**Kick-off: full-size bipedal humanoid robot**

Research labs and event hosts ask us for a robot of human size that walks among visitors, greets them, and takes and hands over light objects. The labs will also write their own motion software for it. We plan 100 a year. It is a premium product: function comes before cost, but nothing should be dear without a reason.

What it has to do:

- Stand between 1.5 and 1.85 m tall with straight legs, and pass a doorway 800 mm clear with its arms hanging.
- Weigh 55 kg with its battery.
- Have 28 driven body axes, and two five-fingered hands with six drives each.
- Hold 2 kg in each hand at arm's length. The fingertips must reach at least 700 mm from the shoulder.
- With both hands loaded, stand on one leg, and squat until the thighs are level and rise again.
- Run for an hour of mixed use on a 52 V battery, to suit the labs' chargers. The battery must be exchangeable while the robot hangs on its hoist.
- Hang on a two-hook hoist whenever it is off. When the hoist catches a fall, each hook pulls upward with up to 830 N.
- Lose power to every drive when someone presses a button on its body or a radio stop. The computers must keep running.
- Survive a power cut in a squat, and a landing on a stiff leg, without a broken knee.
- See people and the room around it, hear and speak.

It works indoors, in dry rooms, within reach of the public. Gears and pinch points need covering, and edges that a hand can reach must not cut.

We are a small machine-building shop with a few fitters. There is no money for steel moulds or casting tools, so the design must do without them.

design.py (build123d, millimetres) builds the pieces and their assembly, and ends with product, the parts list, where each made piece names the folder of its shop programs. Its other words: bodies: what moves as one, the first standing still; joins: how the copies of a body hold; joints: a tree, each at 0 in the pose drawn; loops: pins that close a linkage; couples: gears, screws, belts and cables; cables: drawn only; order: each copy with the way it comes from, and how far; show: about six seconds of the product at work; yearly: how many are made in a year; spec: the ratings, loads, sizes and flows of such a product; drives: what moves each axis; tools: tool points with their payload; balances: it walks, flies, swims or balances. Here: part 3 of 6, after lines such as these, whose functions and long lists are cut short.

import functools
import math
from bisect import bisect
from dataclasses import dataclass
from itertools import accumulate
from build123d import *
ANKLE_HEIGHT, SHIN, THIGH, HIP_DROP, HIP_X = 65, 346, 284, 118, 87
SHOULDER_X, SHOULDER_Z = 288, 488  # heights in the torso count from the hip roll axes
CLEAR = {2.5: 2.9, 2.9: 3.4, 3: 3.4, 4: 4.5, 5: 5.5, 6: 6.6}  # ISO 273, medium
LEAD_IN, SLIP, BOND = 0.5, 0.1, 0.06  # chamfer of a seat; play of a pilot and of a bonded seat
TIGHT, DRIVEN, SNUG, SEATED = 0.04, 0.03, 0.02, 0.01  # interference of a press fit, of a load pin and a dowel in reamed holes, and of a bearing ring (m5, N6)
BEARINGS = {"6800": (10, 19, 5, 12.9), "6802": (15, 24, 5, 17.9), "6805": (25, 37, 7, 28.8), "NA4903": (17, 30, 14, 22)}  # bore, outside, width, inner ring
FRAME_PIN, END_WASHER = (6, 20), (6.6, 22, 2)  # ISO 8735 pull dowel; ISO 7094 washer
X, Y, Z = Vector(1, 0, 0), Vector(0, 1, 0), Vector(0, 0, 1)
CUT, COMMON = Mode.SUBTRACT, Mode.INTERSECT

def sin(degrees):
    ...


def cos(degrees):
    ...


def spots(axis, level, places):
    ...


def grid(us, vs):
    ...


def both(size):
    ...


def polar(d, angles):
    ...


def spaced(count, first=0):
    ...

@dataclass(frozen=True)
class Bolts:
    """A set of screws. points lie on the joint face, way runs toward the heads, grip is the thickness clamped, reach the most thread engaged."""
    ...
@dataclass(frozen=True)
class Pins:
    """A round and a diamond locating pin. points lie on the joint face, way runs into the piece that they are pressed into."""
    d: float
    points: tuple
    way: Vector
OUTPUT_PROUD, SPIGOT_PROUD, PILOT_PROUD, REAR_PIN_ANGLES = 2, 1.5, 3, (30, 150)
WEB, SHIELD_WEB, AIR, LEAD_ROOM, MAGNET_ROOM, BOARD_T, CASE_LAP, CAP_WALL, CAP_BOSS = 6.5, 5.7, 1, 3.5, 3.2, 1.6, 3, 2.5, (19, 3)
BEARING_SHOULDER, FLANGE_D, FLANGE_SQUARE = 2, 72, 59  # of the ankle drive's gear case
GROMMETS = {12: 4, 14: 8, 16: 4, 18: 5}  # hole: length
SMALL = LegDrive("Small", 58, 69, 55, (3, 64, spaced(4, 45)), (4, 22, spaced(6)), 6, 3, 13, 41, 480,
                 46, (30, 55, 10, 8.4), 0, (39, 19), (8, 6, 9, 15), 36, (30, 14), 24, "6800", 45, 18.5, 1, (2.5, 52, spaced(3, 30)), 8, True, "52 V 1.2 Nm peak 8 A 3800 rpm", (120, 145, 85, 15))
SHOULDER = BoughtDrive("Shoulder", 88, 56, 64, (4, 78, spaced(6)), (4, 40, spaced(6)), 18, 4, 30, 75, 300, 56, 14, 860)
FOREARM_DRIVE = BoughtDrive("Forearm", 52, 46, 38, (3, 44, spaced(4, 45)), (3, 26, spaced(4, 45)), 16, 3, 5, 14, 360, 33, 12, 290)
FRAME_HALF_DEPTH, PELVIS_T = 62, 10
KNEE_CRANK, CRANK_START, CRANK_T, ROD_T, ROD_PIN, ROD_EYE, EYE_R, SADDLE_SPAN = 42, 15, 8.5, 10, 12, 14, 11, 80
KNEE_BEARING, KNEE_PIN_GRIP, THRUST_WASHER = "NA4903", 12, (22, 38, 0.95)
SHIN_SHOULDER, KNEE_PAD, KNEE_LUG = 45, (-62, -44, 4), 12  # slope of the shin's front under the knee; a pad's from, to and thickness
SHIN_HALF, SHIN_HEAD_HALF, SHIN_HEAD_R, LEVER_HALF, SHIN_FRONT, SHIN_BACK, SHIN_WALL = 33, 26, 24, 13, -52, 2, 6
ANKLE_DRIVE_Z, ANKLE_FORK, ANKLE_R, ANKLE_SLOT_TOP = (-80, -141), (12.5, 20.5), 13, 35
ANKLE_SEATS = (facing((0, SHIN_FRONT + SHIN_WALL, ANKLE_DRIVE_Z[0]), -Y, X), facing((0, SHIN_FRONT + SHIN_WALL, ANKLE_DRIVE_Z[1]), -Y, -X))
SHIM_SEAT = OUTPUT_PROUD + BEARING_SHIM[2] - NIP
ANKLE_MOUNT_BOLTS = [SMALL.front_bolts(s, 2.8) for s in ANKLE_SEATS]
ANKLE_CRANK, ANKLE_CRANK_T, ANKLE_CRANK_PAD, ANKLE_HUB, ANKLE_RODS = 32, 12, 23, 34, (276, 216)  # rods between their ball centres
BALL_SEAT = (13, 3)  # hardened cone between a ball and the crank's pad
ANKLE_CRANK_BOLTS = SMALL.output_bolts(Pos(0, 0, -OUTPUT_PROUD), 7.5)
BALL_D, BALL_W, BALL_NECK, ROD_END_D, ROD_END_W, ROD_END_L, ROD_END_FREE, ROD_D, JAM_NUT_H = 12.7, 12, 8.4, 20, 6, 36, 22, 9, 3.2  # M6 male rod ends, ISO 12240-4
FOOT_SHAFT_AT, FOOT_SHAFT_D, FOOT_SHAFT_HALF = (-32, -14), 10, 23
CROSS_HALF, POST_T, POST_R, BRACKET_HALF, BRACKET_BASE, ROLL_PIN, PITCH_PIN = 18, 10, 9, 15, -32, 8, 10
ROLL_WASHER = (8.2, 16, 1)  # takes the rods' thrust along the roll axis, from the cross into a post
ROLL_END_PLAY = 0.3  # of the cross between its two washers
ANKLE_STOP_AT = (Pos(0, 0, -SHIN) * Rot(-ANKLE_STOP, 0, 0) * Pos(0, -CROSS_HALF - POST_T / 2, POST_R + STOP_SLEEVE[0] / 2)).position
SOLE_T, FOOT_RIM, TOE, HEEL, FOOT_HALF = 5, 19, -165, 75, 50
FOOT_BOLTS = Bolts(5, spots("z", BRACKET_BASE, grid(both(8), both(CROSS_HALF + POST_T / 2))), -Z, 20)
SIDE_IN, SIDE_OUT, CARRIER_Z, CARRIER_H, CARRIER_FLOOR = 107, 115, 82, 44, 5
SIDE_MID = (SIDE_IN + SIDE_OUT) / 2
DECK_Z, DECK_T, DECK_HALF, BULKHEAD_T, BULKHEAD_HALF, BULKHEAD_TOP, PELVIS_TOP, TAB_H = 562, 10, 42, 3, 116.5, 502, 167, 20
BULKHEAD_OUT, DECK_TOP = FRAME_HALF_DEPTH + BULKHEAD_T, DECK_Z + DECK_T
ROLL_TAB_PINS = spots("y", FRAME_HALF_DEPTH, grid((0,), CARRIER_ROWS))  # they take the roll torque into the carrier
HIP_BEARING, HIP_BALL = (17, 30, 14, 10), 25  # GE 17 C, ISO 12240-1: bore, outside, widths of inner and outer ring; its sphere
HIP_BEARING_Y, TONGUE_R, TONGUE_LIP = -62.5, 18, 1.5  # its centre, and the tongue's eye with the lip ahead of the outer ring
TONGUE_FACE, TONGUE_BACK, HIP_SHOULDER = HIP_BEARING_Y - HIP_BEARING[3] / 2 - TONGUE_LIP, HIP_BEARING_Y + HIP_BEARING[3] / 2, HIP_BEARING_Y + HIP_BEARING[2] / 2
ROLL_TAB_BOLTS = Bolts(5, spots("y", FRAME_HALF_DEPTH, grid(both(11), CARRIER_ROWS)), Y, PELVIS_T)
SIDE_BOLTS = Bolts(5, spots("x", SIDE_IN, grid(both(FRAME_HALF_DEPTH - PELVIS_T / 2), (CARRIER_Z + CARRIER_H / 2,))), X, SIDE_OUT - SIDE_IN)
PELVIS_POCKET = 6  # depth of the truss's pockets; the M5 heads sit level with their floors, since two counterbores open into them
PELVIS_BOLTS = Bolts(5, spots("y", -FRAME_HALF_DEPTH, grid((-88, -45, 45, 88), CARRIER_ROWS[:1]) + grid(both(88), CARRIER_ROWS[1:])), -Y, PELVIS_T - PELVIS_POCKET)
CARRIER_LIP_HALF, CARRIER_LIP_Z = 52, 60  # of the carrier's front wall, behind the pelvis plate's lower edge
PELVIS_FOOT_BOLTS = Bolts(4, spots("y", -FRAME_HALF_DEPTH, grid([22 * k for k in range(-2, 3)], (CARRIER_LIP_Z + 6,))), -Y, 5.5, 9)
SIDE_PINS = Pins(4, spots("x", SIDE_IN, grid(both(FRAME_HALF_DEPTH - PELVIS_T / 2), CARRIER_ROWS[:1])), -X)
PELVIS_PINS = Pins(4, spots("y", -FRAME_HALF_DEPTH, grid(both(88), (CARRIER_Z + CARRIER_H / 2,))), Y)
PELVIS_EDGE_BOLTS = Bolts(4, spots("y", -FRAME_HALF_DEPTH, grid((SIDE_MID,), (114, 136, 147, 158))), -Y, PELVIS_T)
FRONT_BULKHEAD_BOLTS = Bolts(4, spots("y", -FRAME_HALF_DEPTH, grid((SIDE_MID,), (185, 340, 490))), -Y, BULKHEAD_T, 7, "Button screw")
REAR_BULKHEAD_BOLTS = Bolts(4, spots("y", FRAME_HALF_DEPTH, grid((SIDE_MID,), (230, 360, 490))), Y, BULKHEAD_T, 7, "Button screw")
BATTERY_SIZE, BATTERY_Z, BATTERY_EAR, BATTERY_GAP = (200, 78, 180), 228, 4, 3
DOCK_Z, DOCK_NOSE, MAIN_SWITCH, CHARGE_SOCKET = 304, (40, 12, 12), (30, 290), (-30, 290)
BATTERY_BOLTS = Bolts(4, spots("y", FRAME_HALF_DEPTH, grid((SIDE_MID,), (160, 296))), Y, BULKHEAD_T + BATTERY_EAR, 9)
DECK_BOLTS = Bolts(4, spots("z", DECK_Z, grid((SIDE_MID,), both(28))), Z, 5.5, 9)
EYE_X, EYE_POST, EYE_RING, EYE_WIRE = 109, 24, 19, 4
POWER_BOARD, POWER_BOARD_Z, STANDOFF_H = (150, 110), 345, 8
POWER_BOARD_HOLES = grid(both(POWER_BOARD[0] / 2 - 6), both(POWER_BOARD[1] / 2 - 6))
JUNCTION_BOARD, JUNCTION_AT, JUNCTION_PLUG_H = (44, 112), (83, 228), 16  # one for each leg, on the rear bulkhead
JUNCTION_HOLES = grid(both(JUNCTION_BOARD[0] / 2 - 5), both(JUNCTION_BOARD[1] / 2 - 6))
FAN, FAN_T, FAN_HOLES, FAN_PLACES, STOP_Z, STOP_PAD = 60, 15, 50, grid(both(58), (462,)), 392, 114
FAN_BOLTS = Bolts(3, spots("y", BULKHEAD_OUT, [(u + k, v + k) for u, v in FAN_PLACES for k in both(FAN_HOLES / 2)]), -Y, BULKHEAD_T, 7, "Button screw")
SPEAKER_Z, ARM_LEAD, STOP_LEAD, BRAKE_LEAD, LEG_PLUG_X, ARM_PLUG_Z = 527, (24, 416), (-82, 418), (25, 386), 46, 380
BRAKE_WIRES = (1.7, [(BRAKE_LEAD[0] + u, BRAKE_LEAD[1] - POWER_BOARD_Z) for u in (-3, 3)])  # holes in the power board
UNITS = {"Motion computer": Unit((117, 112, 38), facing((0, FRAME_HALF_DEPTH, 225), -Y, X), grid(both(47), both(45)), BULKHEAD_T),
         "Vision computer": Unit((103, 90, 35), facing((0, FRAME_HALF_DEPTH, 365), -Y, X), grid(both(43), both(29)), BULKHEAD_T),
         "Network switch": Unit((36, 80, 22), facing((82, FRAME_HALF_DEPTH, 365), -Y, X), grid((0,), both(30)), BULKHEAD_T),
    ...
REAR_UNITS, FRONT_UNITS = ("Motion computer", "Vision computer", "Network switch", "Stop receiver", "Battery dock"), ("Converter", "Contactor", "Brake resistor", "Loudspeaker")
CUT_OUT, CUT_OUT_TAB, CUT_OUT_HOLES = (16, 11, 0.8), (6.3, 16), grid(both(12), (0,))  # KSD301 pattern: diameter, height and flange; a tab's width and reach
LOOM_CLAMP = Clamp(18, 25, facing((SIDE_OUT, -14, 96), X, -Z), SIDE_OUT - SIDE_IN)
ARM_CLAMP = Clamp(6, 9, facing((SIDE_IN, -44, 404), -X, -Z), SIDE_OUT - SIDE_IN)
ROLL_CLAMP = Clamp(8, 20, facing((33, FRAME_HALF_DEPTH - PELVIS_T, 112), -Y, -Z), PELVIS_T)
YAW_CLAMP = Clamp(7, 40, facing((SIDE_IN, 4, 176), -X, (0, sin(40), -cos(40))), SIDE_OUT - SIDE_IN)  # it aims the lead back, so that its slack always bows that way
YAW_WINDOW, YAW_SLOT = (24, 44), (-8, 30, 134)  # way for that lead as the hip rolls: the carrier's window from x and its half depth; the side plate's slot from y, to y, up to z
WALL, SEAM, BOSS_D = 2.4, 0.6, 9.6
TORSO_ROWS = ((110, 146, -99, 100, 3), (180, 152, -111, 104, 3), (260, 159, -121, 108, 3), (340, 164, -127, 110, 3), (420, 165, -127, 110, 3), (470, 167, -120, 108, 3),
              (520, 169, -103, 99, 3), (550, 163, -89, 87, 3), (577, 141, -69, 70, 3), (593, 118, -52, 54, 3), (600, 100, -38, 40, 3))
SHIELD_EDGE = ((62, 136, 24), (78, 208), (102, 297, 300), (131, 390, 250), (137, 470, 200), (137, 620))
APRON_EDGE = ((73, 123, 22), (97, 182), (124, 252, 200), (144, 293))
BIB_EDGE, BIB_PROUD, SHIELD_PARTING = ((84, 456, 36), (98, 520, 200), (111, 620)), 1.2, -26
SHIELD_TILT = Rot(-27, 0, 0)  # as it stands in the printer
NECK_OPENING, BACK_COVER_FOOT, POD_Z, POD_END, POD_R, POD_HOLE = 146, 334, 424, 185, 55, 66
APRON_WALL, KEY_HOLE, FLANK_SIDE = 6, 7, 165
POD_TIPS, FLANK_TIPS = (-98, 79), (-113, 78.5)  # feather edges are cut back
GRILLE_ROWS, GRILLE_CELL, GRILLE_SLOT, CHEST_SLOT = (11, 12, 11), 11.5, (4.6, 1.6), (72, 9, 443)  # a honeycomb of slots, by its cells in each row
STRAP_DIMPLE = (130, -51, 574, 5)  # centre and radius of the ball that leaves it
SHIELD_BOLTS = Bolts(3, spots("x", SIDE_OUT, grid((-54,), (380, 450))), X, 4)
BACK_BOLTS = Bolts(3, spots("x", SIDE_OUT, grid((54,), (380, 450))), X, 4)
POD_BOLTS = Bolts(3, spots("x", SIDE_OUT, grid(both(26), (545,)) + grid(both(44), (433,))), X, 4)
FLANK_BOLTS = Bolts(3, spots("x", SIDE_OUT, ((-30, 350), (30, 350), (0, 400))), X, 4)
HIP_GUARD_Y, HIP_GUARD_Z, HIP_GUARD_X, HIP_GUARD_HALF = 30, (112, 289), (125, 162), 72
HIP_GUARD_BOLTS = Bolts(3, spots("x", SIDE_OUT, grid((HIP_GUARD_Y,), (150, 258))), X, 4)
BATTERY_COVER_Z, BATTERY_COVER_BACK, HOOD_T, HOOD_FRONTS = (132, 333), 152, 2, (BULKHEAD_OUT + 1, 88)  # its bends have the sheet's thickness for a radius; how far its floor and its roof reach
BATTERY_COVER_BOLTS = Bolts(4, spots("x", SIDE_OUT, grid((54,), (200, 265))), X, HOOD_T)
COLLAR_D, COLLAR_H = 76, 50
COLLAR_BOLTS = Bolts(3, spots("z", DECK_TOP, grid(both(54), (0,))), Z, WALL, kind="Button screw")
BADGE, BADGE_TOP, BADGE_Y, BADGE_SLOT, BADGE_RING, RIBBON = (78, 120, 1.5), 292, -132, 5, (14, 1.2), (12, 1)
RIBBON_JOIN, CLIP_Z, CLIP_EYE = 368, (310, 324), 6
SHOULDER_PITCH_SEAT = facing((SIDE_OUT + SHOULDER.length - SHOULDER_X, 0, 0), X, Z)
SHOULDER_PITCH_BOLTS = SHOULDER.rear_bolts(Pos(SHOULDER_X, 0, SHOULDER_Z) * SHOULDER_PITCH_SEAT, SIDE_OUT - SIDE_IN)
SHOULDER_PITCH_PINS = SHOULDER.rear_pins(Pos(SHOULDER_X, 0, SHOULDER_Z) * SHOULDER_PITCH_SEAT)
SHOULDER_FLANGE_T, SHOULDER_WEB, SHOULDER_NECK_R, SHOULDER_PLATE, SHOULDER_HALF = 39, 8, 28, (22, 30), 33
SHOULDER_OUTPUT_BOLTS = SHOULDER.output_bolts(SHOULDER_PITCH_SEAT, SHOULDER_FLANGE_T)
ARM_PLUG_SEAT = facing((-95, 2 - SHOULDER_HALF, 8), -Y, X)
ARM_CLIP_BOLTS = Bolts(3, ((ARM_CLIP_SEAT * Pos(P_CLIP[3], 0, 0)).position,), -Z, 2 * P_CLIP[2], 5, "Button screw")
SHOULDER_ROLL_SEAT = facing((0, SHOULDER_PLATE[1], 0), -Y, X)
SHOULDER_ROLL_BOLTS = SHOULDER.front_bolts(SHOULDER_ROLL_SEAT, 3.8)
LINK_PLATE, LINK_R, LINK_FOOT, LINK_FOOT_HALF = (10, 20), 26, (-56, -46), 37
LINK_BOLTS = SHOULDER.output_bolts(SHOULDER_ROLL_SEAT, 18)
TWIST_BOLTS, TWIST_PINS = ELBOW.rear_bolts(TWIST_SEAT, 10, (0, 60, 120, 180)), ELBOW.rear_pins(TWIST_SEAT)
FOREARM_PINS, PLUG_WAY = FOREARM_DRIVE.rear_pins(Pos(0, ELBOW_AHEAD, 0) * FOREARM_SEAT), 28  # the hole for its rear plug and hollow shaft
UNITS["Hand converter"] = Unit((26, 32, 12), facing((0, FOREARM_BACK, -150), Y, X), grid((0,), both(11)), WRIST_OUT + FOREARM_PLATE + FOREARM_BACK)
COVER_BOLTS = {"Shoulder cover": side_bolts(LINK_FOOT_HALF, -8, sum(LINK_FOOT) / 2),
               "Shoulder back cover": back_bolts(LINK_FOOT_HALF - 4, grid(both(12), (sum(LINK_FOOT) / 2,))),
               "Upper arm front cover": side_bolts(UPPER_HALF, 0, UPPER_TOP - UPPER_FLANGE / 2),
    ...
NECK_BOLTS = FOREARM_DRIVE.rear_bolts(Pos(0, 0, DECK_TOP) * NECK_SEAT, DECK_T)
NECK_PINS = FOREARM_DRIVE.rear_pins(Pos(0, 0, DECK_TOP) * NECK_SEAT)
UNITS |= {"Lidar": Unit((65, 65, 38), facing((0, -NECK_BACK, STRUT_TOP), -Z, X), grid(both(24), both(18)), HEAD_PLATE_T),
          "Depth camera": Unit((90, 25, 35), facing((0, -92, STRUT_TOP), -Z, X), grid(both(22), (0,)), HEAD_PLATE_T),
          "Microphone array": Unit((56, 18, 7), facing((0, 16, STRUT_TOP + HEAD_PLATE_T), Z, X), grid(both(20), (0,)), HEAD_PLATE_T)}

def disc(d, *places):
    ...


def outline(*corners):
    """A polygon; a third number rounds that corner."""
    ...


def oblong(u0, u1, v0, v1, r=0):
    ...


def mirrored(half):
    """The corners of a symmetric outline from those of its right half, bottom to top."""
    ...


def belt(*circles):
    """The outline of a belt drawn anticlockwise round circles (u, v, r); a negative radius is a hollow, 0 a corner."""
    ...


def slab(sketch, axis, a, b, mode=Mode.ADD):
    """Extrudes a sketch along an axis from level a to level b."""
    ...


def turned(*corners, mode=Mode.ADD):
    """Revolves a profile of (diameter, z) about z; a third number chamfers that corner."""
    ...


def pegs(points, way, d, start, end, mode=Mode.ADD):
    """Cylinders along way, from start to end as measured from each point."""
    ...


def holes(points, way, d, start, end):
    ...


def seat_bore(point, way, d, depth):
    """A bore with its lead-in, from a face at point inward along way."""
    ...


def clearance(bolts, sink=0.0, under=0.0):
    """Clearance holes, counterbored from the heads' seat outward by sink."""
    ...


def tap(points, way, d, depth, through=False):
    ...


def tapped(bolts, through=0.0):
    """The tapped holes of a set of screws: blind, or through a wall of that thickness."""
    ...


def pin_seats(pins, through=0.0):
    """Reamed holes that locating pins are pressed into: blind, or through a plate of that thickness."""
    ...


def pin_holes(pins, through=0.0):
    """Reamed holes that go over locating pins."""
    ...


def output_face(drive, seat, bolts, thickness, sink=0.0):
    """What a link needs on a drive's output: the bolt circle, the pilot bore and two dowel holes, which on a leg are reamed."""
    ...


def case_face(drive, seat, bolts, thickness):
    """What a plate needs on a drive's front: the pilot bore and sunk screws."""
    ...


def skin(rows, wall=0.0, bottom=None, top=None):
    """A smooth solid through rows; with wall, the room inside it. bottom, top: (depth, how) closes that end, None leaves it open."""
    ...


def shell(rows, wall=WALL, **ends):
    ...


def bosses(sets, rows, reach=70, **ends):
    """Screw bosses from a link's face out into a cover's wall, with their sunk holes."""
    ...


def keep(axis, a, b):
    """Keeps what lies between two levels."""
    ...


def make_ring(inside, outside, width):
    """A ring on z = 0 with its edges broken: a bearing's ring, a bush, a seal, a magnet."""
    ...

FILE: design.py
# ================================================================ shin, ankle, foot
def make_shin():
    """One billet from the knee lever to the ankle fork, with both ankle drives in its back; its front wall clamps their bearings' outer rings, each through a shim."""
    lever, (upper, lower) = (-KNEE_CRANK * sin(CRANK_START), KNEE_CRANK * cos(CRANK_START)), ANKLE_DRIVE_Z
    slot, room = ROD_T / 2 + 0.5, FLANGE_SQUARE / 2 + 0.5
    shoulder = lambda y, r: (y, (SHIN_BACK - r + y * cos(SHIN_SHOULDER)) / sin(SHIN_SHOULDER), r)  # a circle that touches the slope which meets the thigh's chins
    with BuildPart() as p:
        slab(belt((*lever, EYE_R), (0, 0, SHIN_HEAD_R), shoulder(-SHIN_HEAD_R - 16, -16), shoulder(SHIN_FRONT + 14, 14), (SHIN_FRONT + 30, -165, 30), (0, -SHIN, ANKLE_R),
                  (SHIN_BACK + 100, -180, -100), (SHIN_BACK + 24, -44, -24), (0, 0, SHIN_HEAD_R)), "x", -SHIN_HALF, SHIN_HALF)
        slab(outline(*mirrored([(ANKLE_FORK[1], -SHIN - 20), (ANKLE_FORK[1], -300, 200), (SHIN_HALF, -165, 200), (SHIN_HALF, 60)])), "y", -60, 60, COMMON)
        for s in (1, -1):
            slab(oblong(-60, 60, -30, 60), "x", s * SHIN_HEAD_HALF, s * SHIN_HALF, CUT)
            slab(oblong(-60, 60, 0, 60) - disc(2 * SHIN_HEAD_R), "x", s * LEVER_HALF, s * SHIN_HEAD_HALF, CUT)
            slab(outline((-42, -182, 7), (-16, -298, 6), (4, -298, 6), (-3, -182, 7)), "x", s * 2, s * SHIN_HALF, CUT)
            seat_bore((s * SHIN_HEAD_HALF, 0, 0), X * -s, BEARINGS[KNEE_BEARING][0], SHIN_HEAD_HALF)
            seat_bore((s * ANKLE_FORK[1], 0, -SHIN), X * -s, PITCH_PIN + 2, ANKLE_FORK[1])
        slab(belt((0, -32, slot), (0, 70, slot)), "y", -60, 60, CUT)
        slab(oblong(-ANKLE_FORK[0], ANKLE_FORK[0], -SHIN - 30, ANKLE_SLOT_TOP - SHIN, 6), "y", -60, 60, CUT)
        slab(oblong(-room, room, lower - room, upper + room, 10), "y", SHIN_FRONT + SHIN_WALL, 60, CUT)
        for seat, bolts in zip(ANKLE_SEATS, ANKLE_MOUNT_BOLTS):
            holes([seat.position], -Y, SMALL.spigot + SLIP, 0, SHIM_SEAT)  # no chamfer mill gets between the pocket's walls, so the bearing's own edge leads in
            holes([seat.position], -Y, SMALL.bore, 0, SHIN_WALL)
            clearance(bolts, SHIN_WALL)
        seat_bore((LEVER_HALF, *lever), -X, ROD_PIN - DRIVEN, 2 * LEVER_HALF)
        seat_bore(ANKLE_STOP_AT + X * ANKLE_FORK[1], -X, PITCH_PIN - DRIVEN, 2 * ANKLE_FORK[1])
    return p.part


def make_ankle_crank():
    """Lies on its drive's output at z = 0, where it clamps the bearing's inner ring; its ball stands along x."""
    with BuildPart() as p:
        slab(disc(ANKLE_HUB), "z", 0, 5)
        slab(belt((0, 0, ANKLE_HUB / 2), (ANKLE_CRANK, 0, 8)), "z", 5, ANKLE_CRANK_T)
        slab(disc(BALL_SEAT[0], (ANKLE_CRANK, 0)), "z", ANKLE_CRANK_T, ANKLE_CRANK_PAD)
        output_face(SMALL, Pos(0, 0, -OUTPUT_PROUD), ANKLE_CRANK_BOLTS, ANKLE_CRANK_T, ANKLE_CRANK_T)
        tap([(ANKLE_CRANK, 0, ANKLE_CRANK_PAD)], -Z, 6, ANKLE_CRANK_PAD - 5, through=True)
    return p.part


def make_ball_seat():
    d, high = BALL_SEAT
    with BuildPart() as p:
        turned((6.1, 0), (d, 0), (d, 1), (BALL_NECK, high), (6.1, high))
    return p.part


def make_ankle_rod(centres):
    """Runs down z from the upper ball's centre. It is a slender strut at push-off, and so of steel."""
    top, bottom = -ROD_END_FREE, ROD_END_FREE - centres
    with BuildPart() as p:
        turned((0, top), (ROD_D, top, 0.3), (ROD_D, bottom, 0.3), (0, bottom))
        tap([(0, 0, top)], -Z, 6, ROD_END_L - ROD_END_FREE + 3)
        tap([(0, 0, bottom)], Z, 6, ROD_END_L - ROD_END_FREE + 3)
    return p.part


def make_rod_end():
    """Its eye lies about y, its shank points down."""
    with BuildPart() as p:
        slab(disc(ROD_END_D), "y", -ROD_END_W / 2, ROD_END_W / 2)
        pegs([(0, 0, 0)], -Z, 6, 8, ROD_END_L)
        Sphere(BALL_D / 2 + 0.05, mode=CUT)
    return p.part


def make_rod_end_ball():
    """With long collars, for 20 degrees of tilt."""
    with BuildPart() as p:
        Sphere(BALL_D / 2)
        pegs([(0, 0, 0)], Z, BALL_NECK, -BALL_W / 2, BALL_W / 2)
        holes([(0, 0, 0)], Z, 6.1, -BALL_D, BALL_D)
    return p.part


def make_ankle_cross():
    """The pitch pin is pressed through it; the two roll pins are pressed into its ends, which run on the posts' thrust washers."""
    end = CROSS_HALF - ROLL_WASHER[2] - ROLL_END_PLAY / 2
    with BuildPart() as p:
        slab(oblong(-end, end, -9, 9, 1), "x", 0.2 - ANKLE_FORK[0], ANKLE_FORK[0] - 0.2)
        seat_bore((ANKLE_FORK[0] - 0.2, 0, 0), -X, PITCH_PIN - DRIVEN, 2 * ANKLE_FORK[0])
        for s in (1, -1):
            seat_bore((0, s * end, 0), Y * -s, ROLL_PIN - SNUG, CROSS_HALF)
    return p.part


def make_ankle_bracket():
    """Two posts for the roll pins, and a nose for the shaft that the rods push on."""
    (y, z), out = FOOT_SHAFT_AT, CROSS_HALF + POST_T
    with BuildPart() as p:
        slab(outline((y - 7, BRACKET_BASE), (out, BRACKET_BASE), (out, POST_R), (CROSS_HALF, POST_R), (CROSS_HALF, -20, 4), (-CROSS_HALF, -20, 4), (-CROSS_HALF, POST_R), (-out, POST_R),
                     (-out, z + 7), (y - 7, z + 7, 6.5)), "x", -BRACKET_HALF, BRACKET_HALF)
        slab(belt((-BRACKET_HALF, BRACKET_BASE, 0), (BRACKET_HALF, BRACKET_BASE, 0), (BRACKET_HALF, -26, 0), (0, 0, POST_R), (-BRACKET_HALF, -26, 0)), "y", -60, 60, COMMON)
        for s in (1, -1):
            seat_bore((0, s * out, 0), Y * -s, ROLL_PIN + 2, POST_T)
        seat_bore((BRACKET_HALF, y, z), -X, FOOT_SHAFT_D, 2 * BRACKET_HALF)
        tapped(FOOT_BOLTS)
    return p.part


def make_foot_shaft():
    with BuildPart() as p:
        turned((0, -FOOT_SHAFT_HALF), (FOOT_SHAFT_D + TIGHT, -FOOT_SHAFT_HALF, 0.8), (FOOT_SHAFT_D + TIGHT, FOOT_SHAFT_HALF, 0.8), (0, FOOT_SHAFT_HALF))
        for s in (1, -1):
            tap([(0, 0, s * FOOT_SHAFT_HALF)], Z * -s, 6, 12)
    return p.part


def foot_print():
    return outline(*mirrored([(0, TOE - 3, 180), (FOOT_HALF, TOE + 7, 12), (FOOT_HALF, -100, 150), (FOOT_HALF - 7, -10, 150), (FOOT_HALF - 4, HEEL, 22)]))


def make_foot():
    """A pocketed plate, with ribs that fan out from the ankle to toe and heel."""
    under, rim, top = SOLE_T - ANKLE_HEIGHT, FOOT_RIM - ANKLE_HEIGHT, BRACKET_BASE
    with BuildPart() as p:
        slab(outline(*mirrored([(43, -148, 4), (34, -90, 80), (17, -48, 20), (17, 28, 20), (30, 62, 4)])), "z", rim, top)
        slab(outline((-150, rim), (64, rim), (30, top), (-50, top)), "x", -60, 60, COMMON)
        slab(foot_print(), "z", under, rim)
        slab(outline(*mirrored([(17, -146, 4), (6, -58, 4)])), "z", under + 4, top, CUT)
        for s in (1, -1):
            slab(outline((s * 21, -144, 4), (s * 39, -144, 4), (s * 30, -92, 20), (s * 11, -50, 3.5)), "z", under + 4, top, CUT)
            slab(outline((s * 40, -60, 3.5), (s * 22, -44, 4), (s * 22, 22, 4), (s * 39, 48, 3.5), (s * 37, -10, 50)), "z", under + 4, top, CUT)
        slab(outline(*mirrored([(9, 34, 4), (20, 59, 4)])), "z", under + 4, top, CUT)
        clearance(FOOT_BOLTS, 8)
    return p.part


def make_sole():
    with BuildPart() as p:
        slab(foot_print(), "z", 0, SOLE_T)
    return p.part


# ================================================================ pelvis and torso frame
def on_both_sides(bolts):
    """A left-hand set of screws and its mirror image."""
    flip = lambda v: Vector(-v.X, v.Y, v.Z)
    return bolts, Bolts(bolts.d, tuple(map(flip, bolts.points)), flip(bolts.way), bolts.grip, bolts.reach, bolts.kind)


def make_pelvis_carrier():
    """A channel between the side plates: the roll mounts hang on its back, the pelvis plate on its front. Its windows are open to the sides, for the yaw drives' leads."""
    inside = FRAME_HALF_DEPTH - PELVIS_T
    with BuildPart() as p:
        slab(oblong(-SIDE_IN, SIDE_IN, -FRAME_HALF_DEPTH, FRAME_HALF_DEPTH), "z", CARRIER_Z, CARRIER_Z + CARRIER_H)
        slab(oblong(-SIDE_IN, SIDE_IN, -inside, inside), "z", CARRIER_Z + CARRIER_FLOOR, CARRIER_Z + CARRIER_H, CUT)
        slab(oblong(*both(CARRIER_LIP_HALF), -FRAME_HALF_DEPTH, -inside), "z", CARRIER_LIP_Z, CARRIER_Z)
        for s in (1, -1):
            slab(oblong(s * YAW_WINDOW[0], s * 2 * SIDE_IN, *both(YAW_WINDOW[1]), 10), "z", CARRIER_Z, CARRIER_Z + CARRIER_FLOOR, CUT)
            pin_seats(Pins(SIDE_PINS.d, tuple(Vector(s * q.X, q.Y, q.Z) for q in SIDE_PINS.points), SIDE_PINS.way * s))
            tap([q + X * s * HIP_X for q in ROLL_TAB_BOLTS.points], -Y, 5, PELVIS_T, through=True)
            for q in ROLL_TAB_PINS:
                seat_bore(q + X * s * HIP_X, -Y, FRAME_PIN[0] - SNUG, PELVIS_T)
        for bolts in on_both_sides(SIDE_BOLTS):
            tapped(bolts)
        tapped(PELVIS_BOLTS, PELVIS_T)
        tapped(PELVIS_FOOT_BOLTS, PELVIS_T)
        pin_seats(PELVIS_PINS)
        for bolts in (UNITS["Inertial unit"].bolts, *on_both_sides(ROLL_CLAMP.bolts)):
            clearance(bolts)
    return p.part


def make_pelvis_plate():
    """The trussed front of the pelvis; a tongue each side carries the front bearing of a hip, and is slim enough for the lifted thigh.
    The bearing is pressed in from behind, against a lip; with the plate screwed on, it is shut in between that lip and the journal's shoulder."""
    front, tongue, tip, (_, outside, _, width) = -FRAME_HALF_DEPTH - PELVIS_T, 22, TONGUE_R, HIP_BEARING
    with BuildPart() as p:
        slab(outline(*mirrored([(0, 54, 100), (HIP_X - tongue, 63, 6), (HIP_X - tip, -tip, tip), (HIP_X + tip, -tip, tip), (HIP_X + tongue, 60, 6), (SIDE_OUT + 1, 70, 6), (SIDE_OUT + 1, PELVIS_TOP, 3)])),
             "y", front, -FRAME_HALF_DEPTH)
        for s in (1, -1):
            for pocket in (((8, 78, 3.5), (66, 70, 3.5), (32, 100, 3.5)), ((56, 100, 3.5), (79, 78, 3.5), (79, 124, 3.5)), ((5, 90, 3.5), (26, 110, 3.5), (50, 104, 3.5), (72, 134, 3.5), (5, 134, 3.5)),
                           ((HIP_X - 13, 24, 5), (HIP_X + 13, 24, 5), (HIP_X + 13, 66, 5), (HIP_X - 13, 66, 5))):
                slab(outline(*[(s * u, v, r) for u, v, r in pocket]), "y", front, front + PELVIS_POCKET, CUT)
            slab(oblong(s * 8, s * 100, 141, 160, 5), "y", front, -FRAME_HALF_DEPTH, CUT)
            slab(oblong(s * (HIP_X - 30), s * (HIP_X + 30), -30, tip + 2), "y", front, TONGUE_FACE, CUT)
            slab(disc(2 * tip, (s * HIP_X, 0)), "y", -FRAME_HALF_DEPTH, TONGUE_BACK)
            seat_bore((s * HIP_X, TONGUE_BACK, 0), -Y, outside - SNUG, width)
            holes([(s * HIP_X, front, 0)], Y, outside - 3, 0, PELVIS_T)
        clearance(PELVIS_BOLTS, PELVIS_T)
        clearance(PELVIS_FOOT_BOLTS, PELVIS_T)
        pin_holes(PELVIS_PINS)
        for bolts in on_both_sides(PELVIS_EDGE_BOLTS):
            clearance(bolts)
    return p.part

def make_side_plate():
    """Runs from the pelvis to the deck and carries a shoulder drive; its foot is slotted where the yaw drive's lead swings out. Drawn about its own middle."""
    half, inward = (SIDE_OUT - SIDE_IN) / 2, lambda points: [q - X * SIDE_MID for q in points]
    with BuildPart() as p:
        slab(outline(*mirrored([(FRAME_HALF_DEPTH, CARRIER_Z), (FRAME_HALF_DEPTH, BULKHEAD_TOP + 8, 10), (DECK_HALF, DECK_Z)])), "x", -half, half)
        for low, high in ((182, 252), (264, 336)):
            slab(oblong(-42, 42, low, high, 12), "x", -half, half, CUT)
        front, back, top = YAW_SLOT
        slab(outline((front, 0), (back, 0), (back, top, 10), (12, top, 6), (12, 170, 10), (-42, 170, 10), (-42, 116, 10), (front, 116, 6)), "x", -half, half, CUT)
        slab(oblong(-36, 36, 362, 390, 10), "x", -half, half, CUT)
        holes([(-half, 0, SHOULDER_Z)], X, 44, 0, 2 * half)
        holes([(-half, *ARM_LEAD)], X, 14, 0, 2 * half)
        for bolts in (SIDE_BOLTS, SHOULDER_PITCH_BOLTS, LOOM_CLAMP.bolts, YAW_CLAMP.bolts, ARM_CLAMP.bolts):
            holes([(-half, q.Y, q.Z) for q in bolts.points], X, CLEAR[bolts.d], 0, 2 * half)
        for pins, play in ((SIDE_PINS, SNUG), (SHOULDER_PITCH_PINS, -SNUG)):
            holes([(-half, q.Y, q.Z) for q in pins.points], X, pins.d + play, 0, 2 * half)
        for bolts in (SHIELD_BOLTS, BACK_BOLTS, POD_BOLTS, FLANK_BOLTS, HIP_GUARD_BOLTS, BATTERY_COVER_BOLTS):
            tap(inward(bolts.points), -X, bolts.d, 2 * half, through=True)
        for bolts in (PELVIS_EDGE_BOLTS, FRONT_BULKHEAD_BOLTS, REAR_BULKHEAD_BOLTS, BATTERY_BOLTS, DECK_BOLTS):
            tap(inward(bolts.points), -bolts.way, bolts.d, 10)
    return p.part


def make_deck():
    """Joins the side plates at the top; the neck and the lifting eyes stand on it."""
    with BuildPart() as p:
        slab(oblong(-SIDE_OUT - 1, SIDE_OUT + 1, -DECK_HALF, DECK_HALF, 10), "z", DECK_Z, DECK_TOP)
        for s in (1, -1):
            slab(oblong(s * 64, s * 98, -32, 32, 8), "z", DECK_Z, DECK_TOP, CUT)
        holes([(0, 0, DECK_Z)], Z, PLUG_WAY, 0, DECK_T)
        pin_seats(NECK_PINS, DECK_T)
        tap(spots("z", DECK_TOP, grid(both(EYE_X), (0,))), -Z, 6, DECK_T, through=True)
        for bolts in on_both_sides(DECK_BOLTS):
            clearance(bolts, DECK_T)
        clearance(NECK_BOLTS)
        tapped(COLLAR_BOLTS, DECK_T)
    return p.part


def tab_notches(*sets):
    """Notches in a bulkhead's edges, where the tabs of a cover slide past."""
    return Sketch() + [oblong(s * (SIDE_OUT - 0.5), s * (SIDE_OUT + 9), q.Z - TAB_H / 2 - 2, q.Z + TAB_H / 2 + 2, 1) for bolts in sets for q in bolts.points for s in (1, -1)]


def make_front_bulkhead():
    """Carries power board, contactor, converter and loudspeaker, and cools the brake resistor."""
    with BuildPart() as p:
        slab(outline(*mirrored([(BULKHEAD_HALF, PELVIS_TOP + 3, 4), (BULKHEAD_HALF, BULKHEAD_TOP, 4), (62, BULKHEAD_TOP, 6), (56, SPEAKER_Z + 18, 6)])) - tab_notches(SHIELD_BOLTS), "y", -BULKHEAD_OUT, -FRAME_HALF_DEPTH)
        for s in (1, -1):
            slab(oblong(s * 46, s * 98, 190, 276, 10), "y", -BULKHEAD_OUT, 0, CUT)
            slab(oblong(s * 80, s * 100, 296, 480, 8), "y", -BULKHEAD_OUT, 0, CUT)
        for window in (oblong(-54, 54, 376, 396, 8), oblong(-16, 16, 234, 284, 8), oblong(-28, 28, 487, 505, 8)):
            slab(window, "y", -BULKHEAD_OUT, 0, CUT)
        holes(spots("y", -BULKHEAD_OUT, [(u, POWER_BOARD_Z + v) for u, v in POWER_BOARD_HOLES]), Y, CLEAR[3], 0, BULKHEAD_T)
        for bolts in (*on_both_sides(FRONT_BULKHEAD_BOLTS), *(UNITS[n].bolts for n in FRONT_UNITS)):
            clearance(bolts)
    return p.part


def make_rear_bulkhead():
    """Carries the computers and the legs' junction boards on its front, battery and fans on its back."""
    with BuildPart() as p:
        slab(oblong(*both(BULKHEAD_HALF), CARRIER_Z + CARRIER_H + 10, BULKHEAD_TOP, 4) - tab_notches(BACK_BOLTS, BATTERY_COVER_BOLTS), "y", FRAME_HALF_DEPTH, BULKHEAD_OUT)
        slab(disc(FAN - 4, *FAN_PLACES), "y", 0, BULKHEAD_OUT, CUT)
        for window in (oblong(-36, 36, 186, 264, 10), oblong(-98, -66, 190, 266, 10), oblong(66, 98, 190, 266, 10), oblong(-30, 30, 340, 420, 10), oblong(-23, 23, DOCK_Z - 9, DOCK_Z + 9, 3), disc(14, STOP_LEAD)):
            slab(window, "y", 0, BULKHEAD_OUT, CUT)
        for bolts in (*on_both_sides(REAR_BULKHEAD_BOLTS), *(UNITS[n].bolts for n in REAR_UNITS), FAN_BOLTS):
            clearance(bolts)
        holes([q for bolts in on_both_sides(BATTERY_BOLTS) for q in bolts.points], Y, CLEAR[4], 0, BULKHEAD_T)
        holes(spots("y", FRAME_HALF_DEPTH, [(s * (JUNCTION_AT[0] + u), JUNCTION_AT[1] + v) for u, v in JUNCTION_HOLES for s in (1, -1)]), Y, CLEAR[3], 0, BULKHEAD_T)
    return p.part


def make_power_board():
    """Fuses, bus capacitors, brake chopper and the plugs of the four limbs."""
    with BuildPart() as p:
        slab(oblong(*both(POWER_BOARD[0] / 2), *both(POWER_BOARD[1] / 2)), "z", 0, BOARD_T)
        holes(spots("z", 0, POWER_BOARD_HOLES), Z, 3.2, 0, BOARD_T)
        holes(spots("z", 0, BRAKE_WIRES[1]), Z, BRAKE_WIRES[0], 0, BOARD_T)
    return p.part


def make_junction_board():
    """A leg's drives plug in here, with the ankles' fuse"""
    with BuildPart() as p:
        slab(oblong(*both(JUNCTION_BOARD[0] / 2), *both(JUNCTION_BOARD[1] / 2)), "z", 0, BOARD_T)
        holes(spots("z", 0, JUNCTION_HOLES), Z, 3.2, 0, BOARD_T)
    return p.part


# ================================================================ bought electrics
def make_unit(name):
    """A boxed unit on z = 0, with tapped holes in its base."""
    unit = UNITS[name]
    wide, long, high = unit.size
    with BuildPart() as p:
        slab(oblong(*both(wide / 2), *both(long / 2), min(wide, long) / 8), "z", 0, high)
        if name.endswith("computer"):
            for k in range(-4, 5):
                slab(oblong(10 * k - 3, 10 * k + 3, *both(long / 2)), "z", high - 10, high, CUT)
        if name == "Brake resistor":
            for s in (1, -1):
                slab(oblong(*both(wide / 2), s * (long / 2 - 10), s * long / 2), "z", 9, high, CUT)
            holes(spots("z", high, CUT_OUT_HOLES), -Z, 3, 0, 7)
        if name == "Lidar":
            with Locations((0, 0, high)):
                Sphere(21)
        if name == "Depth camera":
            holes(spots("y", long / 2, grid((-29, -10, 10, 29), (high - 14,))), -Y, 9, 0, 1.5)
        if name == "Battery dock":
            slab(oblong(*both(DOCK_NOSE[0] / 2), *both(DOCK_NOSE[1] / 2), 3), "z", -DOCK_NOSE[2], 0)
        if name == "Loudspeaker":
            slab(oblong(*both(wide / 2 - 12), *both(long / 2 - 4), 11), "z", high - 3, high, CUT)
        holes(spots("z", 0, unit.holes), Z, unit.thread, 0, min(2 * unit.thread + 1, high))
    return p.part


def make_cut_out():
    """Bimetal switch on the brake resistor's back, with two tabs and a reset button. It opens the contactor's coil circuit and stays open"""
    (d, high, flange), (wide, reach), (left, right) = CUT_OUT, CUT_OUT_TAB, CUT_OUT_HOLES
    with BuildPart() as p:
        slab(belt((*left, 3.5), (0, 0, d / 2 + 1), (*right, 3.5), (0, 0, d / 2 + 1)) - disc(CLEAR[3], left, right), "z", 0, flange)
        turned((0, flange), (d, flange), (d, high, 0.5), (4, high), (4, high + 4, 0.5), (0, high + 4))
        for s in (1, -1):
            slab(oblong(*both(wide / 2), s * d / 4, s * reach), "z", high - 2, high - 2 + flange)
    return p.part


def make_battery():
    """Lithium pack in an aluminium case, with protection board and thermistor; it hangs on four ears, plugs onto its dock, and has a grip, the main switch and the charging socket in its back."""
    (wide, deep, high), front = BATTERY_SIZE, BULKHEAD_OUT + BATTERY_GAP
    with BuildPart() as p:
        slab(oblong(*both(wide / 2), BATTERY_Z - high / 2, BATTERY_Z + high / 2, 8), "y", front, front + deep)
        slab(oblong(*both(DOCK_NOSE[0] / 2 + SLIP), DOCK_Z - DOCK_NOSE[1] / 2 - SLIP, DOCK_Z + DOCK_NOSE[1] / 2 + SLIP, 3), "y", front, FRAME_HALF_DEPTH + DOCK_NOSE[2], CUT)
        slab(oblong(-45, 45, BATTERY_Z + 10, BATTERY_Z + 34, 12), "y", front + deep - 18, front + deep, CUT)
        slab(disc(19, MAIN_SWITCH), "y", front + deep, BATTERY_COVER_BACK - 1)
        slab(disc(16, CHARGE_SOCKET) - disc(12, CHARGE_SOCKET), "y", front + deep, BATTERY_COVER_BACK - 1)
        for q in BATTERY_BOLTS.points:
            for s in (1, -1):
                slab(oblong(s * (wide / 2 - 8), s * (SIDE_OUT - 0.3), q.Z - 10, q.Z + 10, 3), "y", BULKHEAD_OUT, BULKHEAD_OUT + BATTERY_EAR)
        for bolts in on_both_sides(BATTERY_BOLTS):
            clearance(bolts)
    return p.part


def make_fan():
    with BuildPart() as p:
        slab(oblong(*both(FAN / 2), *both(FAN / 2), 4) - disc(FAN - 3), "z", 0, FAN_T)
        slab(disc(24), "z", 0, FAN_T - 1)
        for a in spaced(7):
            slab(outline(*polar(22, (a + 14, a - 14)), *polar(FAN - 2, (a, a + 26))), "z", 2, 4)
        holes(spots("z", 0, grid(both(FAN_HOLES / 2), both(FAN_HOLES / 2))), Z, 3, 0, FAN_T)
    return p.part


def make_stop_button():
    """Mushroom button for a 22 panel hole; the panel's face is z = 0."""
    with BuildPart() as p:
        turned((0, -36), (20, -36), (20, -14), (22, -14), (22, 0), (29, 0), (29, 6), (20, 6), (20, 12), (40, 12), (40, 18), (30, 23), (0, 25))
    return p.part


def make_stop_button_nut():
    return make_ring(22, 29, 6)


def make_lifting_eye():
    """M6 eye on a tall collar."""
    with BuildPart() as p:
        turned((0, -9), (6, -9, 0.5), (6, 0), (12, 0), (12, EYE_POST - 3), (7, EYE_POST + 1), (0, EYE_POST + 1))
        with Locations(Pos(0, 0, EYE_POST + EYE_RING / 2 - 1) * Rot(90, 0, 0)):
            Torus((EYE_RING - EYE_WIRE) / 2, EYE_WIRE / 2)
    return p.part


# ================================================================ torso covers
TORSO_ENDS = dict(top=(0, None))


def neck_opening():
    turned((0, DECK_Z), (NECK_OPENING - 8, DECK_Z), (NECK_OPENING + 16, DECK_Z + 40), (0, DECK_Z + 40), mode=CUT)


def torso_shell():
    shell(TORSO_ROWS, **TORSO_ENDS)
    neck_opening()


def shield_view(grow=0.0):
    return outline(*mirrored([(u + grow, v - grow * (k == 0), *r) for k, (u, v, *r) in enumerate(SHIELD_EDGE)]))


def tabs(bolts, toward):
    """Tabs that reach from a cover's wall to the outer faces of the side plates."""
    for side in on_both_sides(bolts):
        for q in side.points:
            y0, y1 = sorted((q.Y - toward * 7, q.Y + toward * 80))
            add(Solid.make_box(bolts.grip, y1 - y0, TAB_H, Plane((min(q.X, q.X + side.way.X * bolts.grip), y0, q.Z - TAB_H / 2))) & skin(TORSO_ROWS, WALL / 2, **TORSO_ENDS))
        clearance(side)


def make_chest_shield():
    """The white shield, from the shoulder straps down to the pelvis. Behind each strap's dimple the wall bulges inward, and keeps its thickness."""
    with BuildPart() as upright:
        torso_shell()
        slab(shield_view() - outline(*mirrored(BIB_EDGE)), "y", -200, SHIELD_PARTING - SEAM / 2, COMMON)
        wide, high, z = CHEST_SLOT
        slab(oblong(*both(wide / 2), z - high / 2, z + high / 2, high / 2), "y", -200, 0, CUT)
        x, y, z, r = STRAP_DIMPLE
        for u in both(x):
            add(Solid.make_sphere(r + WALL, Plane((u, y, z))) & skin(TORSO_ROWS, WALL / 2, **TORSO_ENDS))
        with Locations((x, y, z), (-x, y, z)):
            Sphere(r, mode=CUT)
        tabs(SHIELD_BOLTS, -1)
    with BuildPart() as p:
        add(upright.part.transform_shape(Matrix(SHIELD_TILT.wrapped.Transformation())))
    return p.part


def make_chest_bib():
    """Stands a little proud of the shield, with the loudspeaker's grille."""
    cells = [(GRILLE_CELL * (k - (count - 1) / 2), GRILLE_CELL * cos(30) * row) for row, count in enumerate(GRILLE_ROWS, -1) for k in range(count)]
    sides = {(round(u + du, 3), round(v + dv, 3), (a + 90) % 180) for u, v in cells for a in spaced(6) for du, dv in polar(GRILLE_CELL, (a,))}
    slots = [SlotOverall(*GRILLE_SLOT, rotation=a).moved(Pos(u, SPEAKER_Z + v)) for u, v, a in sorted(sides)]
    with BuildPart() as p:
        add(skin(TORSO_ROWS, **TORSO_ENDS).moved(Pos(0, -BIB_PROUD, 0)))
        add(skin(TORSO_ROWS, WALL, **TORSO_ENDS), mode=CUT)
        neck_opening()
        slab(outline(*mirrored(BIB_EDGE)), "y", -200, SHIELD_PARTING - SEAM / 2, COMMON)
        slab(Sketch() + slots, "y", -140, -70, CUT)
    return p.part


def make_back_cover():
    """With the fans' vents, a pad for the stop button, and slots by which it comes off past the lifting eyes"""
    half = SHIELD_EDGE[-1][0]
    with BuildPart() as p:
        torso_shell()
        slab(oblong(-half, half, BACK_COVER_FOOT, 620), "y", SHIELD_PARTING + SEAM / 2, 200, COMMON)
        pegs([(0, STOP_PAD, STOP_Z)], -Y, 52, 0, 8)
        holes([(0, STOP_PAD, STOP_Z)], -Y, 22.4, 0, 10)
        holes([(0, STOP_PAD, STOP_Z)], -Y, 42, 4, 10)
        for u, v in FAN_PLACES:
            for k in range(-3, 4):
                slab(oblong(u + 9 * k - 2, u + 9 * k + 2, v - 26, v + 26, 2), "y", 80, 200, CUT)
        for x in both(EYE_X):
            slab(oblong(x - EYE_RING / 2 - 1, x + EYE_RING / 2 + 1, SHIELD_PARTING - 8, 8, 6), "z", DECK_TOP, DECK_TOP + 60, CUT)
        tabs(BACK_BOLTS, 1)
    return p.part


def flank_blank(wall=WALL):
    """The dark side of the torso: what shield and back cover leave of its skin."""
    half = SHIELD_EDGE[-1][0] + SEAM
    shell(TORSO_ROWS, wall, **TORSO_ENDS)
    slab(outline((SEAM / 2, APRON_EDGE[0][1]), *APRON_EDGE, (200, APRON_EDGE[-1][1]), (200, 620), (SEAM / 2, 620)), "y", -200, 200, COMMON)
    slab(shield_view(SEAM), "y", -200, 0, CUT)
    slab(oblong(-half, half, 0, 620), "y", 0, 200, CUT)


def make_left_shoulder_pod():
    """Upper flank, with the barrel round the shoulder drive. Shield and back cover are unscrewed through holes in it and in the lower flank."""
    with BuildPart() as p:
        flank_blank()
        keep("z", POD_Z + SEAM, 620)
        keep("y", *POD_TIPS)
        add(Solid.make_cone(POD_R + 6, POD_R, POD_END - 145, Plane((145, 0, SHOULDER_Z), z_dir=X)) - skin(TORSO_ROWS, WALL / 2, **TORSO_ENDS))
        holes([(SIDE_OUT, 0, SHOULDER_Z)], X, 2 * (POD_R - WALL), 0, POD_END - WALL - SIDE_OUT)
        holes([(SIDE_OUT, 0, SHOULDER_Z)], X, POD_HOLE, 0, 90)
        bosses([POD_BOLTS], TORSO_ROWS, **TORSO_ENDS)
        holes([SHIELD_BOLTS.points[1], BACK_BOLTS.points[1]], X, KEY_HOLE, 0, 70)
    return p.part


def make_left_flank():
    """Lower flank; its apron, with a thicker wall, runs down beside the shield to the middle. The arm's lead slips out of a notch, whose grommet has a flat seat."""
    with BuildPart() as p:
        flank_blank(APRON_WALL)
        add(skin(TORSO_ROWS, WALL, **TORSO_ENDS) & Solid.make_box(200, 400, 200, Plane((0, -200, APRON_EDGE[-1][1] + 30))), mode=CUT)
        slab(disc(20, ARM_LEAD), "x", FLANK_SIDE - GROMMETS[12], FLANK_SIDE)
        keep("z", 0, POD_Z)
        keep("y", *FLANK_TIPS)
        slab(oblong(0, POD_END, 0, APRON_EDGE[-1][1]), "y", 0, 200, CUT)  # at the back its lower edge runs out level
        bosses([FLANK_BOLTS], TORSO_ROWS, **TORSO_ENDS)
        holes([SHIELD_BOLTS.points[0], BACK_BOLTS.points[0]], X, KEY_HOLE, 0, 70)
        slab(disc(12, ARM_LEAD) + oblong(ARM_LEAD[0] - 3.5, ARM_LEAD[0] + 3.5, ARM_LEAD[1], POD_Z + 1), "x", SIDE_OUT, POD_END, CUT)
    return p.part


def make_hip_guard():
    """Covers the root of the leg's loom; the battery cover is unscrewed through it. Drawn about its own middle."""
    (low, high), (inner, outer) = HIP_GUARD_Z, HIP_GUARD_X
    plan = lambda wall: outline((inner - 8, wall - HIP_GUARD_HALF), (outer - wall, wall / 2 - 48, 40 - wall), (outer - wall, 48 - wall / 2, 40 - wall), (inner - 8, HIP_GUARD_HALF - wall))
    with BuildPart() as p:
        slab(plan(0) - plan(WALL + 0.3), "z", low, high)
        slab(outline((inner, low + 8), (inner + 16, low), (outer + 1, low), (outer + 1, high - 2), (outer - 9, high - 2), (inner, high - 34)), "y", -90, 90, COMMON)
        points = [q - Y * HIP_GUARD_Y for q in HIP_GUARD_BOLTS.points]
        pegs(points, X, BOSS_D, 0, outer - SIDE_OUT - 1)
        clearance(Bolts(3, tuple(points), X, HIP_GUARD_BOLTS.grip), 60)
        holes([(q.X, s * (q.Y - HIP_GUARD_Y), q.Z) for q in BATTERY_COVER_BOLTS.points for s in (1, -1)], X, KEY_HOLE + 2, 0, 60)
    return p.part


def hood_side():
    """A side of the hood as (y, z): its edge butts on the rear bulkhead, and two tabs reach past it to the side plate."""
    low, high = BATTERY_COVER_Z[0] + 2 * HOOD_T, BATTERY_COVER_Z[1] - 2 * HOOD_T
    tabs = [corner for q in BATTERY_COVER_BOLTS.points for corner in ((BULKHEAD_OUT, q.Z - TAB_H / 2), (q.Y - 7, q.Z - TAB_H / 2, 3), (q.Y - 7, q.Z + TAB_H / 2, 3), (BULKHEAD_OUT, q.Z + TAB_H / 2))]
    return outline((BATTERY_COVER_BACK, high), (BATTERY_COVER_BACK, low), (BULKHEAD_OUT, low), *tabs, (BULKHEAD_OUT, high))


def hood_openings():
    """Vents, and holes for switch and charger, as (x, z)."""
    low, high = BATTERY_COVER_Z
    return disc(24, MAIN_SWITCH, CHARGE_SOCKET) + [oblong(18 * k - 2, 18 * k + 2, z, z + 14, 2) for k in range(-4, 5) for z in (low + 12, high - 26)]


def make_battery_cover():
    """A folded hood that leads a backward fall past the pack into the frame"""
    (low, high), back, t, (floor, roof) = BATTERY_COVER_Z, BATTERY_COVER_BACK, HOOD_T, HOOD_FRONTS
    plan = lambda wall: outline(*mirrored([(SIDE_OUT + wall, 0), (SIDE_OUT + wall, back - t + wall, t + wall)]))
    profile = lambda wall: outline((floor, low + t - wall), (back - t + wall, low + t - wall, t + wall), (back - t + wall, high - t + wall, t + wall), (roof, high - t + wall))
    with BuildPart() as p:
        slab(plan(t) - plan(0), "z", low, high)
        slab(hood_side(), "x", -2 * SIDE_OUT, 2 * SIDE_OUT, COMMON)
        slab(profile(t) - profile(0) - outline((0, low + t), (roof + t, low + t), (roof + t, high - t), (0, high - t)), "x", t - SIDE_OUT, SIDE_OUT - t)
        slab(hood_openings(), "y", back - t, back, CUT)
        for bolts in on_both_sides(BATTERY_COVER_BOLTS):
            clearance(bolts)
    return p.part


def make_neck_collar():
    """Floors the neck opening and sleeves the yaw drive."""
    bore = FOREARM_DRIVE.d + 2
    with BuildPart() as p:
        turned((bore, 0), (NECK_OPENING - 8, 0), (NECK_OPENING - 8, WALL), (COLLAR_D + 2, WALL), (COLLAR_D - 8, 12), (COLLAR_D - 8, COLLAR_H - 24), (COLLAR_D, COLLAR_H - 17), (COLLAR_D, COLLAR_H - 3, 2),
               (bore + 10, COLLAR_H - 3), (bore + 10, 20), (bore, 14))
        holes([q - Z * DECK_TOP for q in COLLAR_BOLTS.points], Z, CLEAR[3], 0, WALL)
    return p.part


def make_lanyard():
    """Webbing round the collar and down the chest."""
    wide, thick = RIBBON
    neck = COLLAR_D / 2 + thick / 2
    path = [((3, BADGE_Y, RIBBON_JOIN), X), ((14, -129, 430), X), ((22, -121.9, 470), X), ((26, -114.6, 495), X), ((30, -103.9, 522), X), ((32, -97, 538), X), ((34, -88.8, 553), X),
            ((36, -78.2, 568), X), ((38, -67, 583), (1, 0.1, 0.1)), ((42, -40, 602), (0.8, 0, 0.6)), ((neck + 1, -8, 611), Z)]
    with BuildPart() as p:
        for s in (1, -1):
            flip = lambda v: Vector(s * Vector(v).X, Vector(v).Y, Vector(v).Z)
            centres, rims = [flip(c) for c, _ in path], []
            for k, (centre, (_, across)) in enumerate(zip(centres, path)):
                along = (centres[k + 1] - centres[max(k - 1, 0)]).normalized() if k < len(path) - 1 else Y
                across = flip(across) - along * flip(across).dot(along)
                rims.append(Wire.make_rect(wide, thick, Plane(centre, x_dir=across, z_dir=along)))
            add(Solid.make_loft(rims, ruled=True))
        slab(outline(*mirrored([(neck + 1.5, -8), (neck + 0.5, neck + 0.5, neck + 0.5)])) - outline(*mirrored([(neck + 0.5, -8), (neck - 0.5, neck - 0.5, neck - 0.5)])), "z", 605, 605 + wide)
        slab(outline(*mirrored([(wide / 2, CLIP_Z[0] + 3), (wide / 2, CLIP_Z[1]), (9.5, RIBBON_JOIN + 4)])), "y", BADGE_Y - thick, BADGE_Y + thick)
    return p.part


def make_badge_clip():
    """A ferrule crimped on the webbing, and its eye."""
    (wide, thick), (low, high) = RIBBON, CLIP_Z
    eye = BADGE_TOP - BADGE_SLOT + BADGE_RING[0] - 2 * BADGE_RING[1] + CLIP_EYE / 2
    with BuildPart() as p:
        slab(oblong(*both(wide / 2 + 1.5), low, high, 1), "y", *both(thick + 1))
        slab(oblong(*both(wide / 2), low + 3, high), "y", *both(thick), CUT)
        slab(belt((0, eye, CLIP_EYE / 2 + 1.2), (0, low, 2)) - disc(CLIP_EYE, (0, eye)), "y", -0.5, 0.5)
    return p.part


def make_badge_ring():
    with BuildPart() as p:
        Torus((BADGE_RING[0] - BADGE_RING[1]) / 2, BADGE_RING[1] / 2)
    return p.part


def make_badge():
    """Hangs by its slot, down from z = 0."""
    wide, high, thick = BADGE
    with BuildPart() as p:
        slab(oblong(*both(wide / 2), -high, 0, 3) - oblong(-8, 8, -BADGE_SLOT - 4, -BADGE_SLOT, 2), "y", -thick / 2, thick / 2)
    return p.part


# ================================================================ arm links
def cover_threads(*names, through=0.0):
    for name in names:
        for bolts in COVER_BOLTS[name]:
            tapped(bolts, through)


def make_shoulder_bracket():
    """From the pitch output round to the roll drive behind the shoulder. Its neck is round where the arm's lead winds on it, and flat in front for the plug.
    On the right it is turned over, so that the lead's clip has a thread on either side."""
    root, (front, back), half, r = SHOULDER_OUTPUT_BOLTS.points[0].X, SHOULDER_PLATE, SHOULDER_HALF, SHOULDER_NECK_R
    web, rib, flat = root + SHOULDER_FLANGE_T, -66, ARM_PLUG_SEAT.position.Y
    with BuildPart() as p:
        slab(oblong(web - SHOULDER_WEB, rib, -half, half) - oblong(web, 0, 3 - half, half - 3, 6.5), "y", flat, front)
        slab(belt((0, 0, SHOULDER.d / 2 + 1), (-50, 36, -11), (rib, half, 0), (web - SHOULDER_WEB, half, 0), (web - SHOULDER_WEB, -half, 0), (rib, -half, 0), (-50, -36, -11)), "y", front, back)
        slab(outline((flat, -r, 18), (r, -r, r), (r, r, r), (flat, r, 18)), "x", root + 14, web - SHOULDER_WEB)
        slab(disc(2 * r), "x", root, root + 14)
        output_face(SHOULDER, SHOULDER_PITCH_SEAT, SHOULDER_OUTPUT_BOLTS, SHOULDER_FLANGE_T)
        case_face(SHOULDER, SHOULDER_ROLL_SEAT, SHOULDER_ROLL_BOLTS, back - front)
        tapped(ARM_CLIP_BOLTS)
        tapped(Bolts(ARM_CLIP_BOLTS.d, (ARM_CLIP_BOLTS.points[0] + Z * 2 * r,), Z, ARM_CLIP_BOLTS.grip, ARM_CLIP_BOLTS.reach))
    return p.part


def make_shoulder_link():
    """From the roll output down to the twist drive."""
    (front, back), (bottom, top), half = LINK_PLATE, LINK_FOOT, LINK_FOOT_HALF
    with BuildPart() as p:
        slab(belt((0, 0, LINK_R), (-LINK_R, top, 0), (LINK_R, top, 0)), "y", front, back)
        slab(outline(*mirrored([(half, -half, 24), (half, back + 2), (half - 14, half - 4, 10)])), "z", bottom, top)
        slab(disc(2 * LINK_R), "y", back, LINK_BOLTS.points[0].Y)
        output_face(SHOULDER, SHOULDER_ROLL_SEAT, LINK_BOLTS, LINK_BOLTS.grip)
        clearance(TWIST_BOLTS)
        pin_seats(TWIST_PINS, top - bottom)
        holes([(0, -3, bottom)], Z, 24, 0, top - bottom)
        cover_threads("Shoulder cover", "Shoulder back cover")
    return p.part
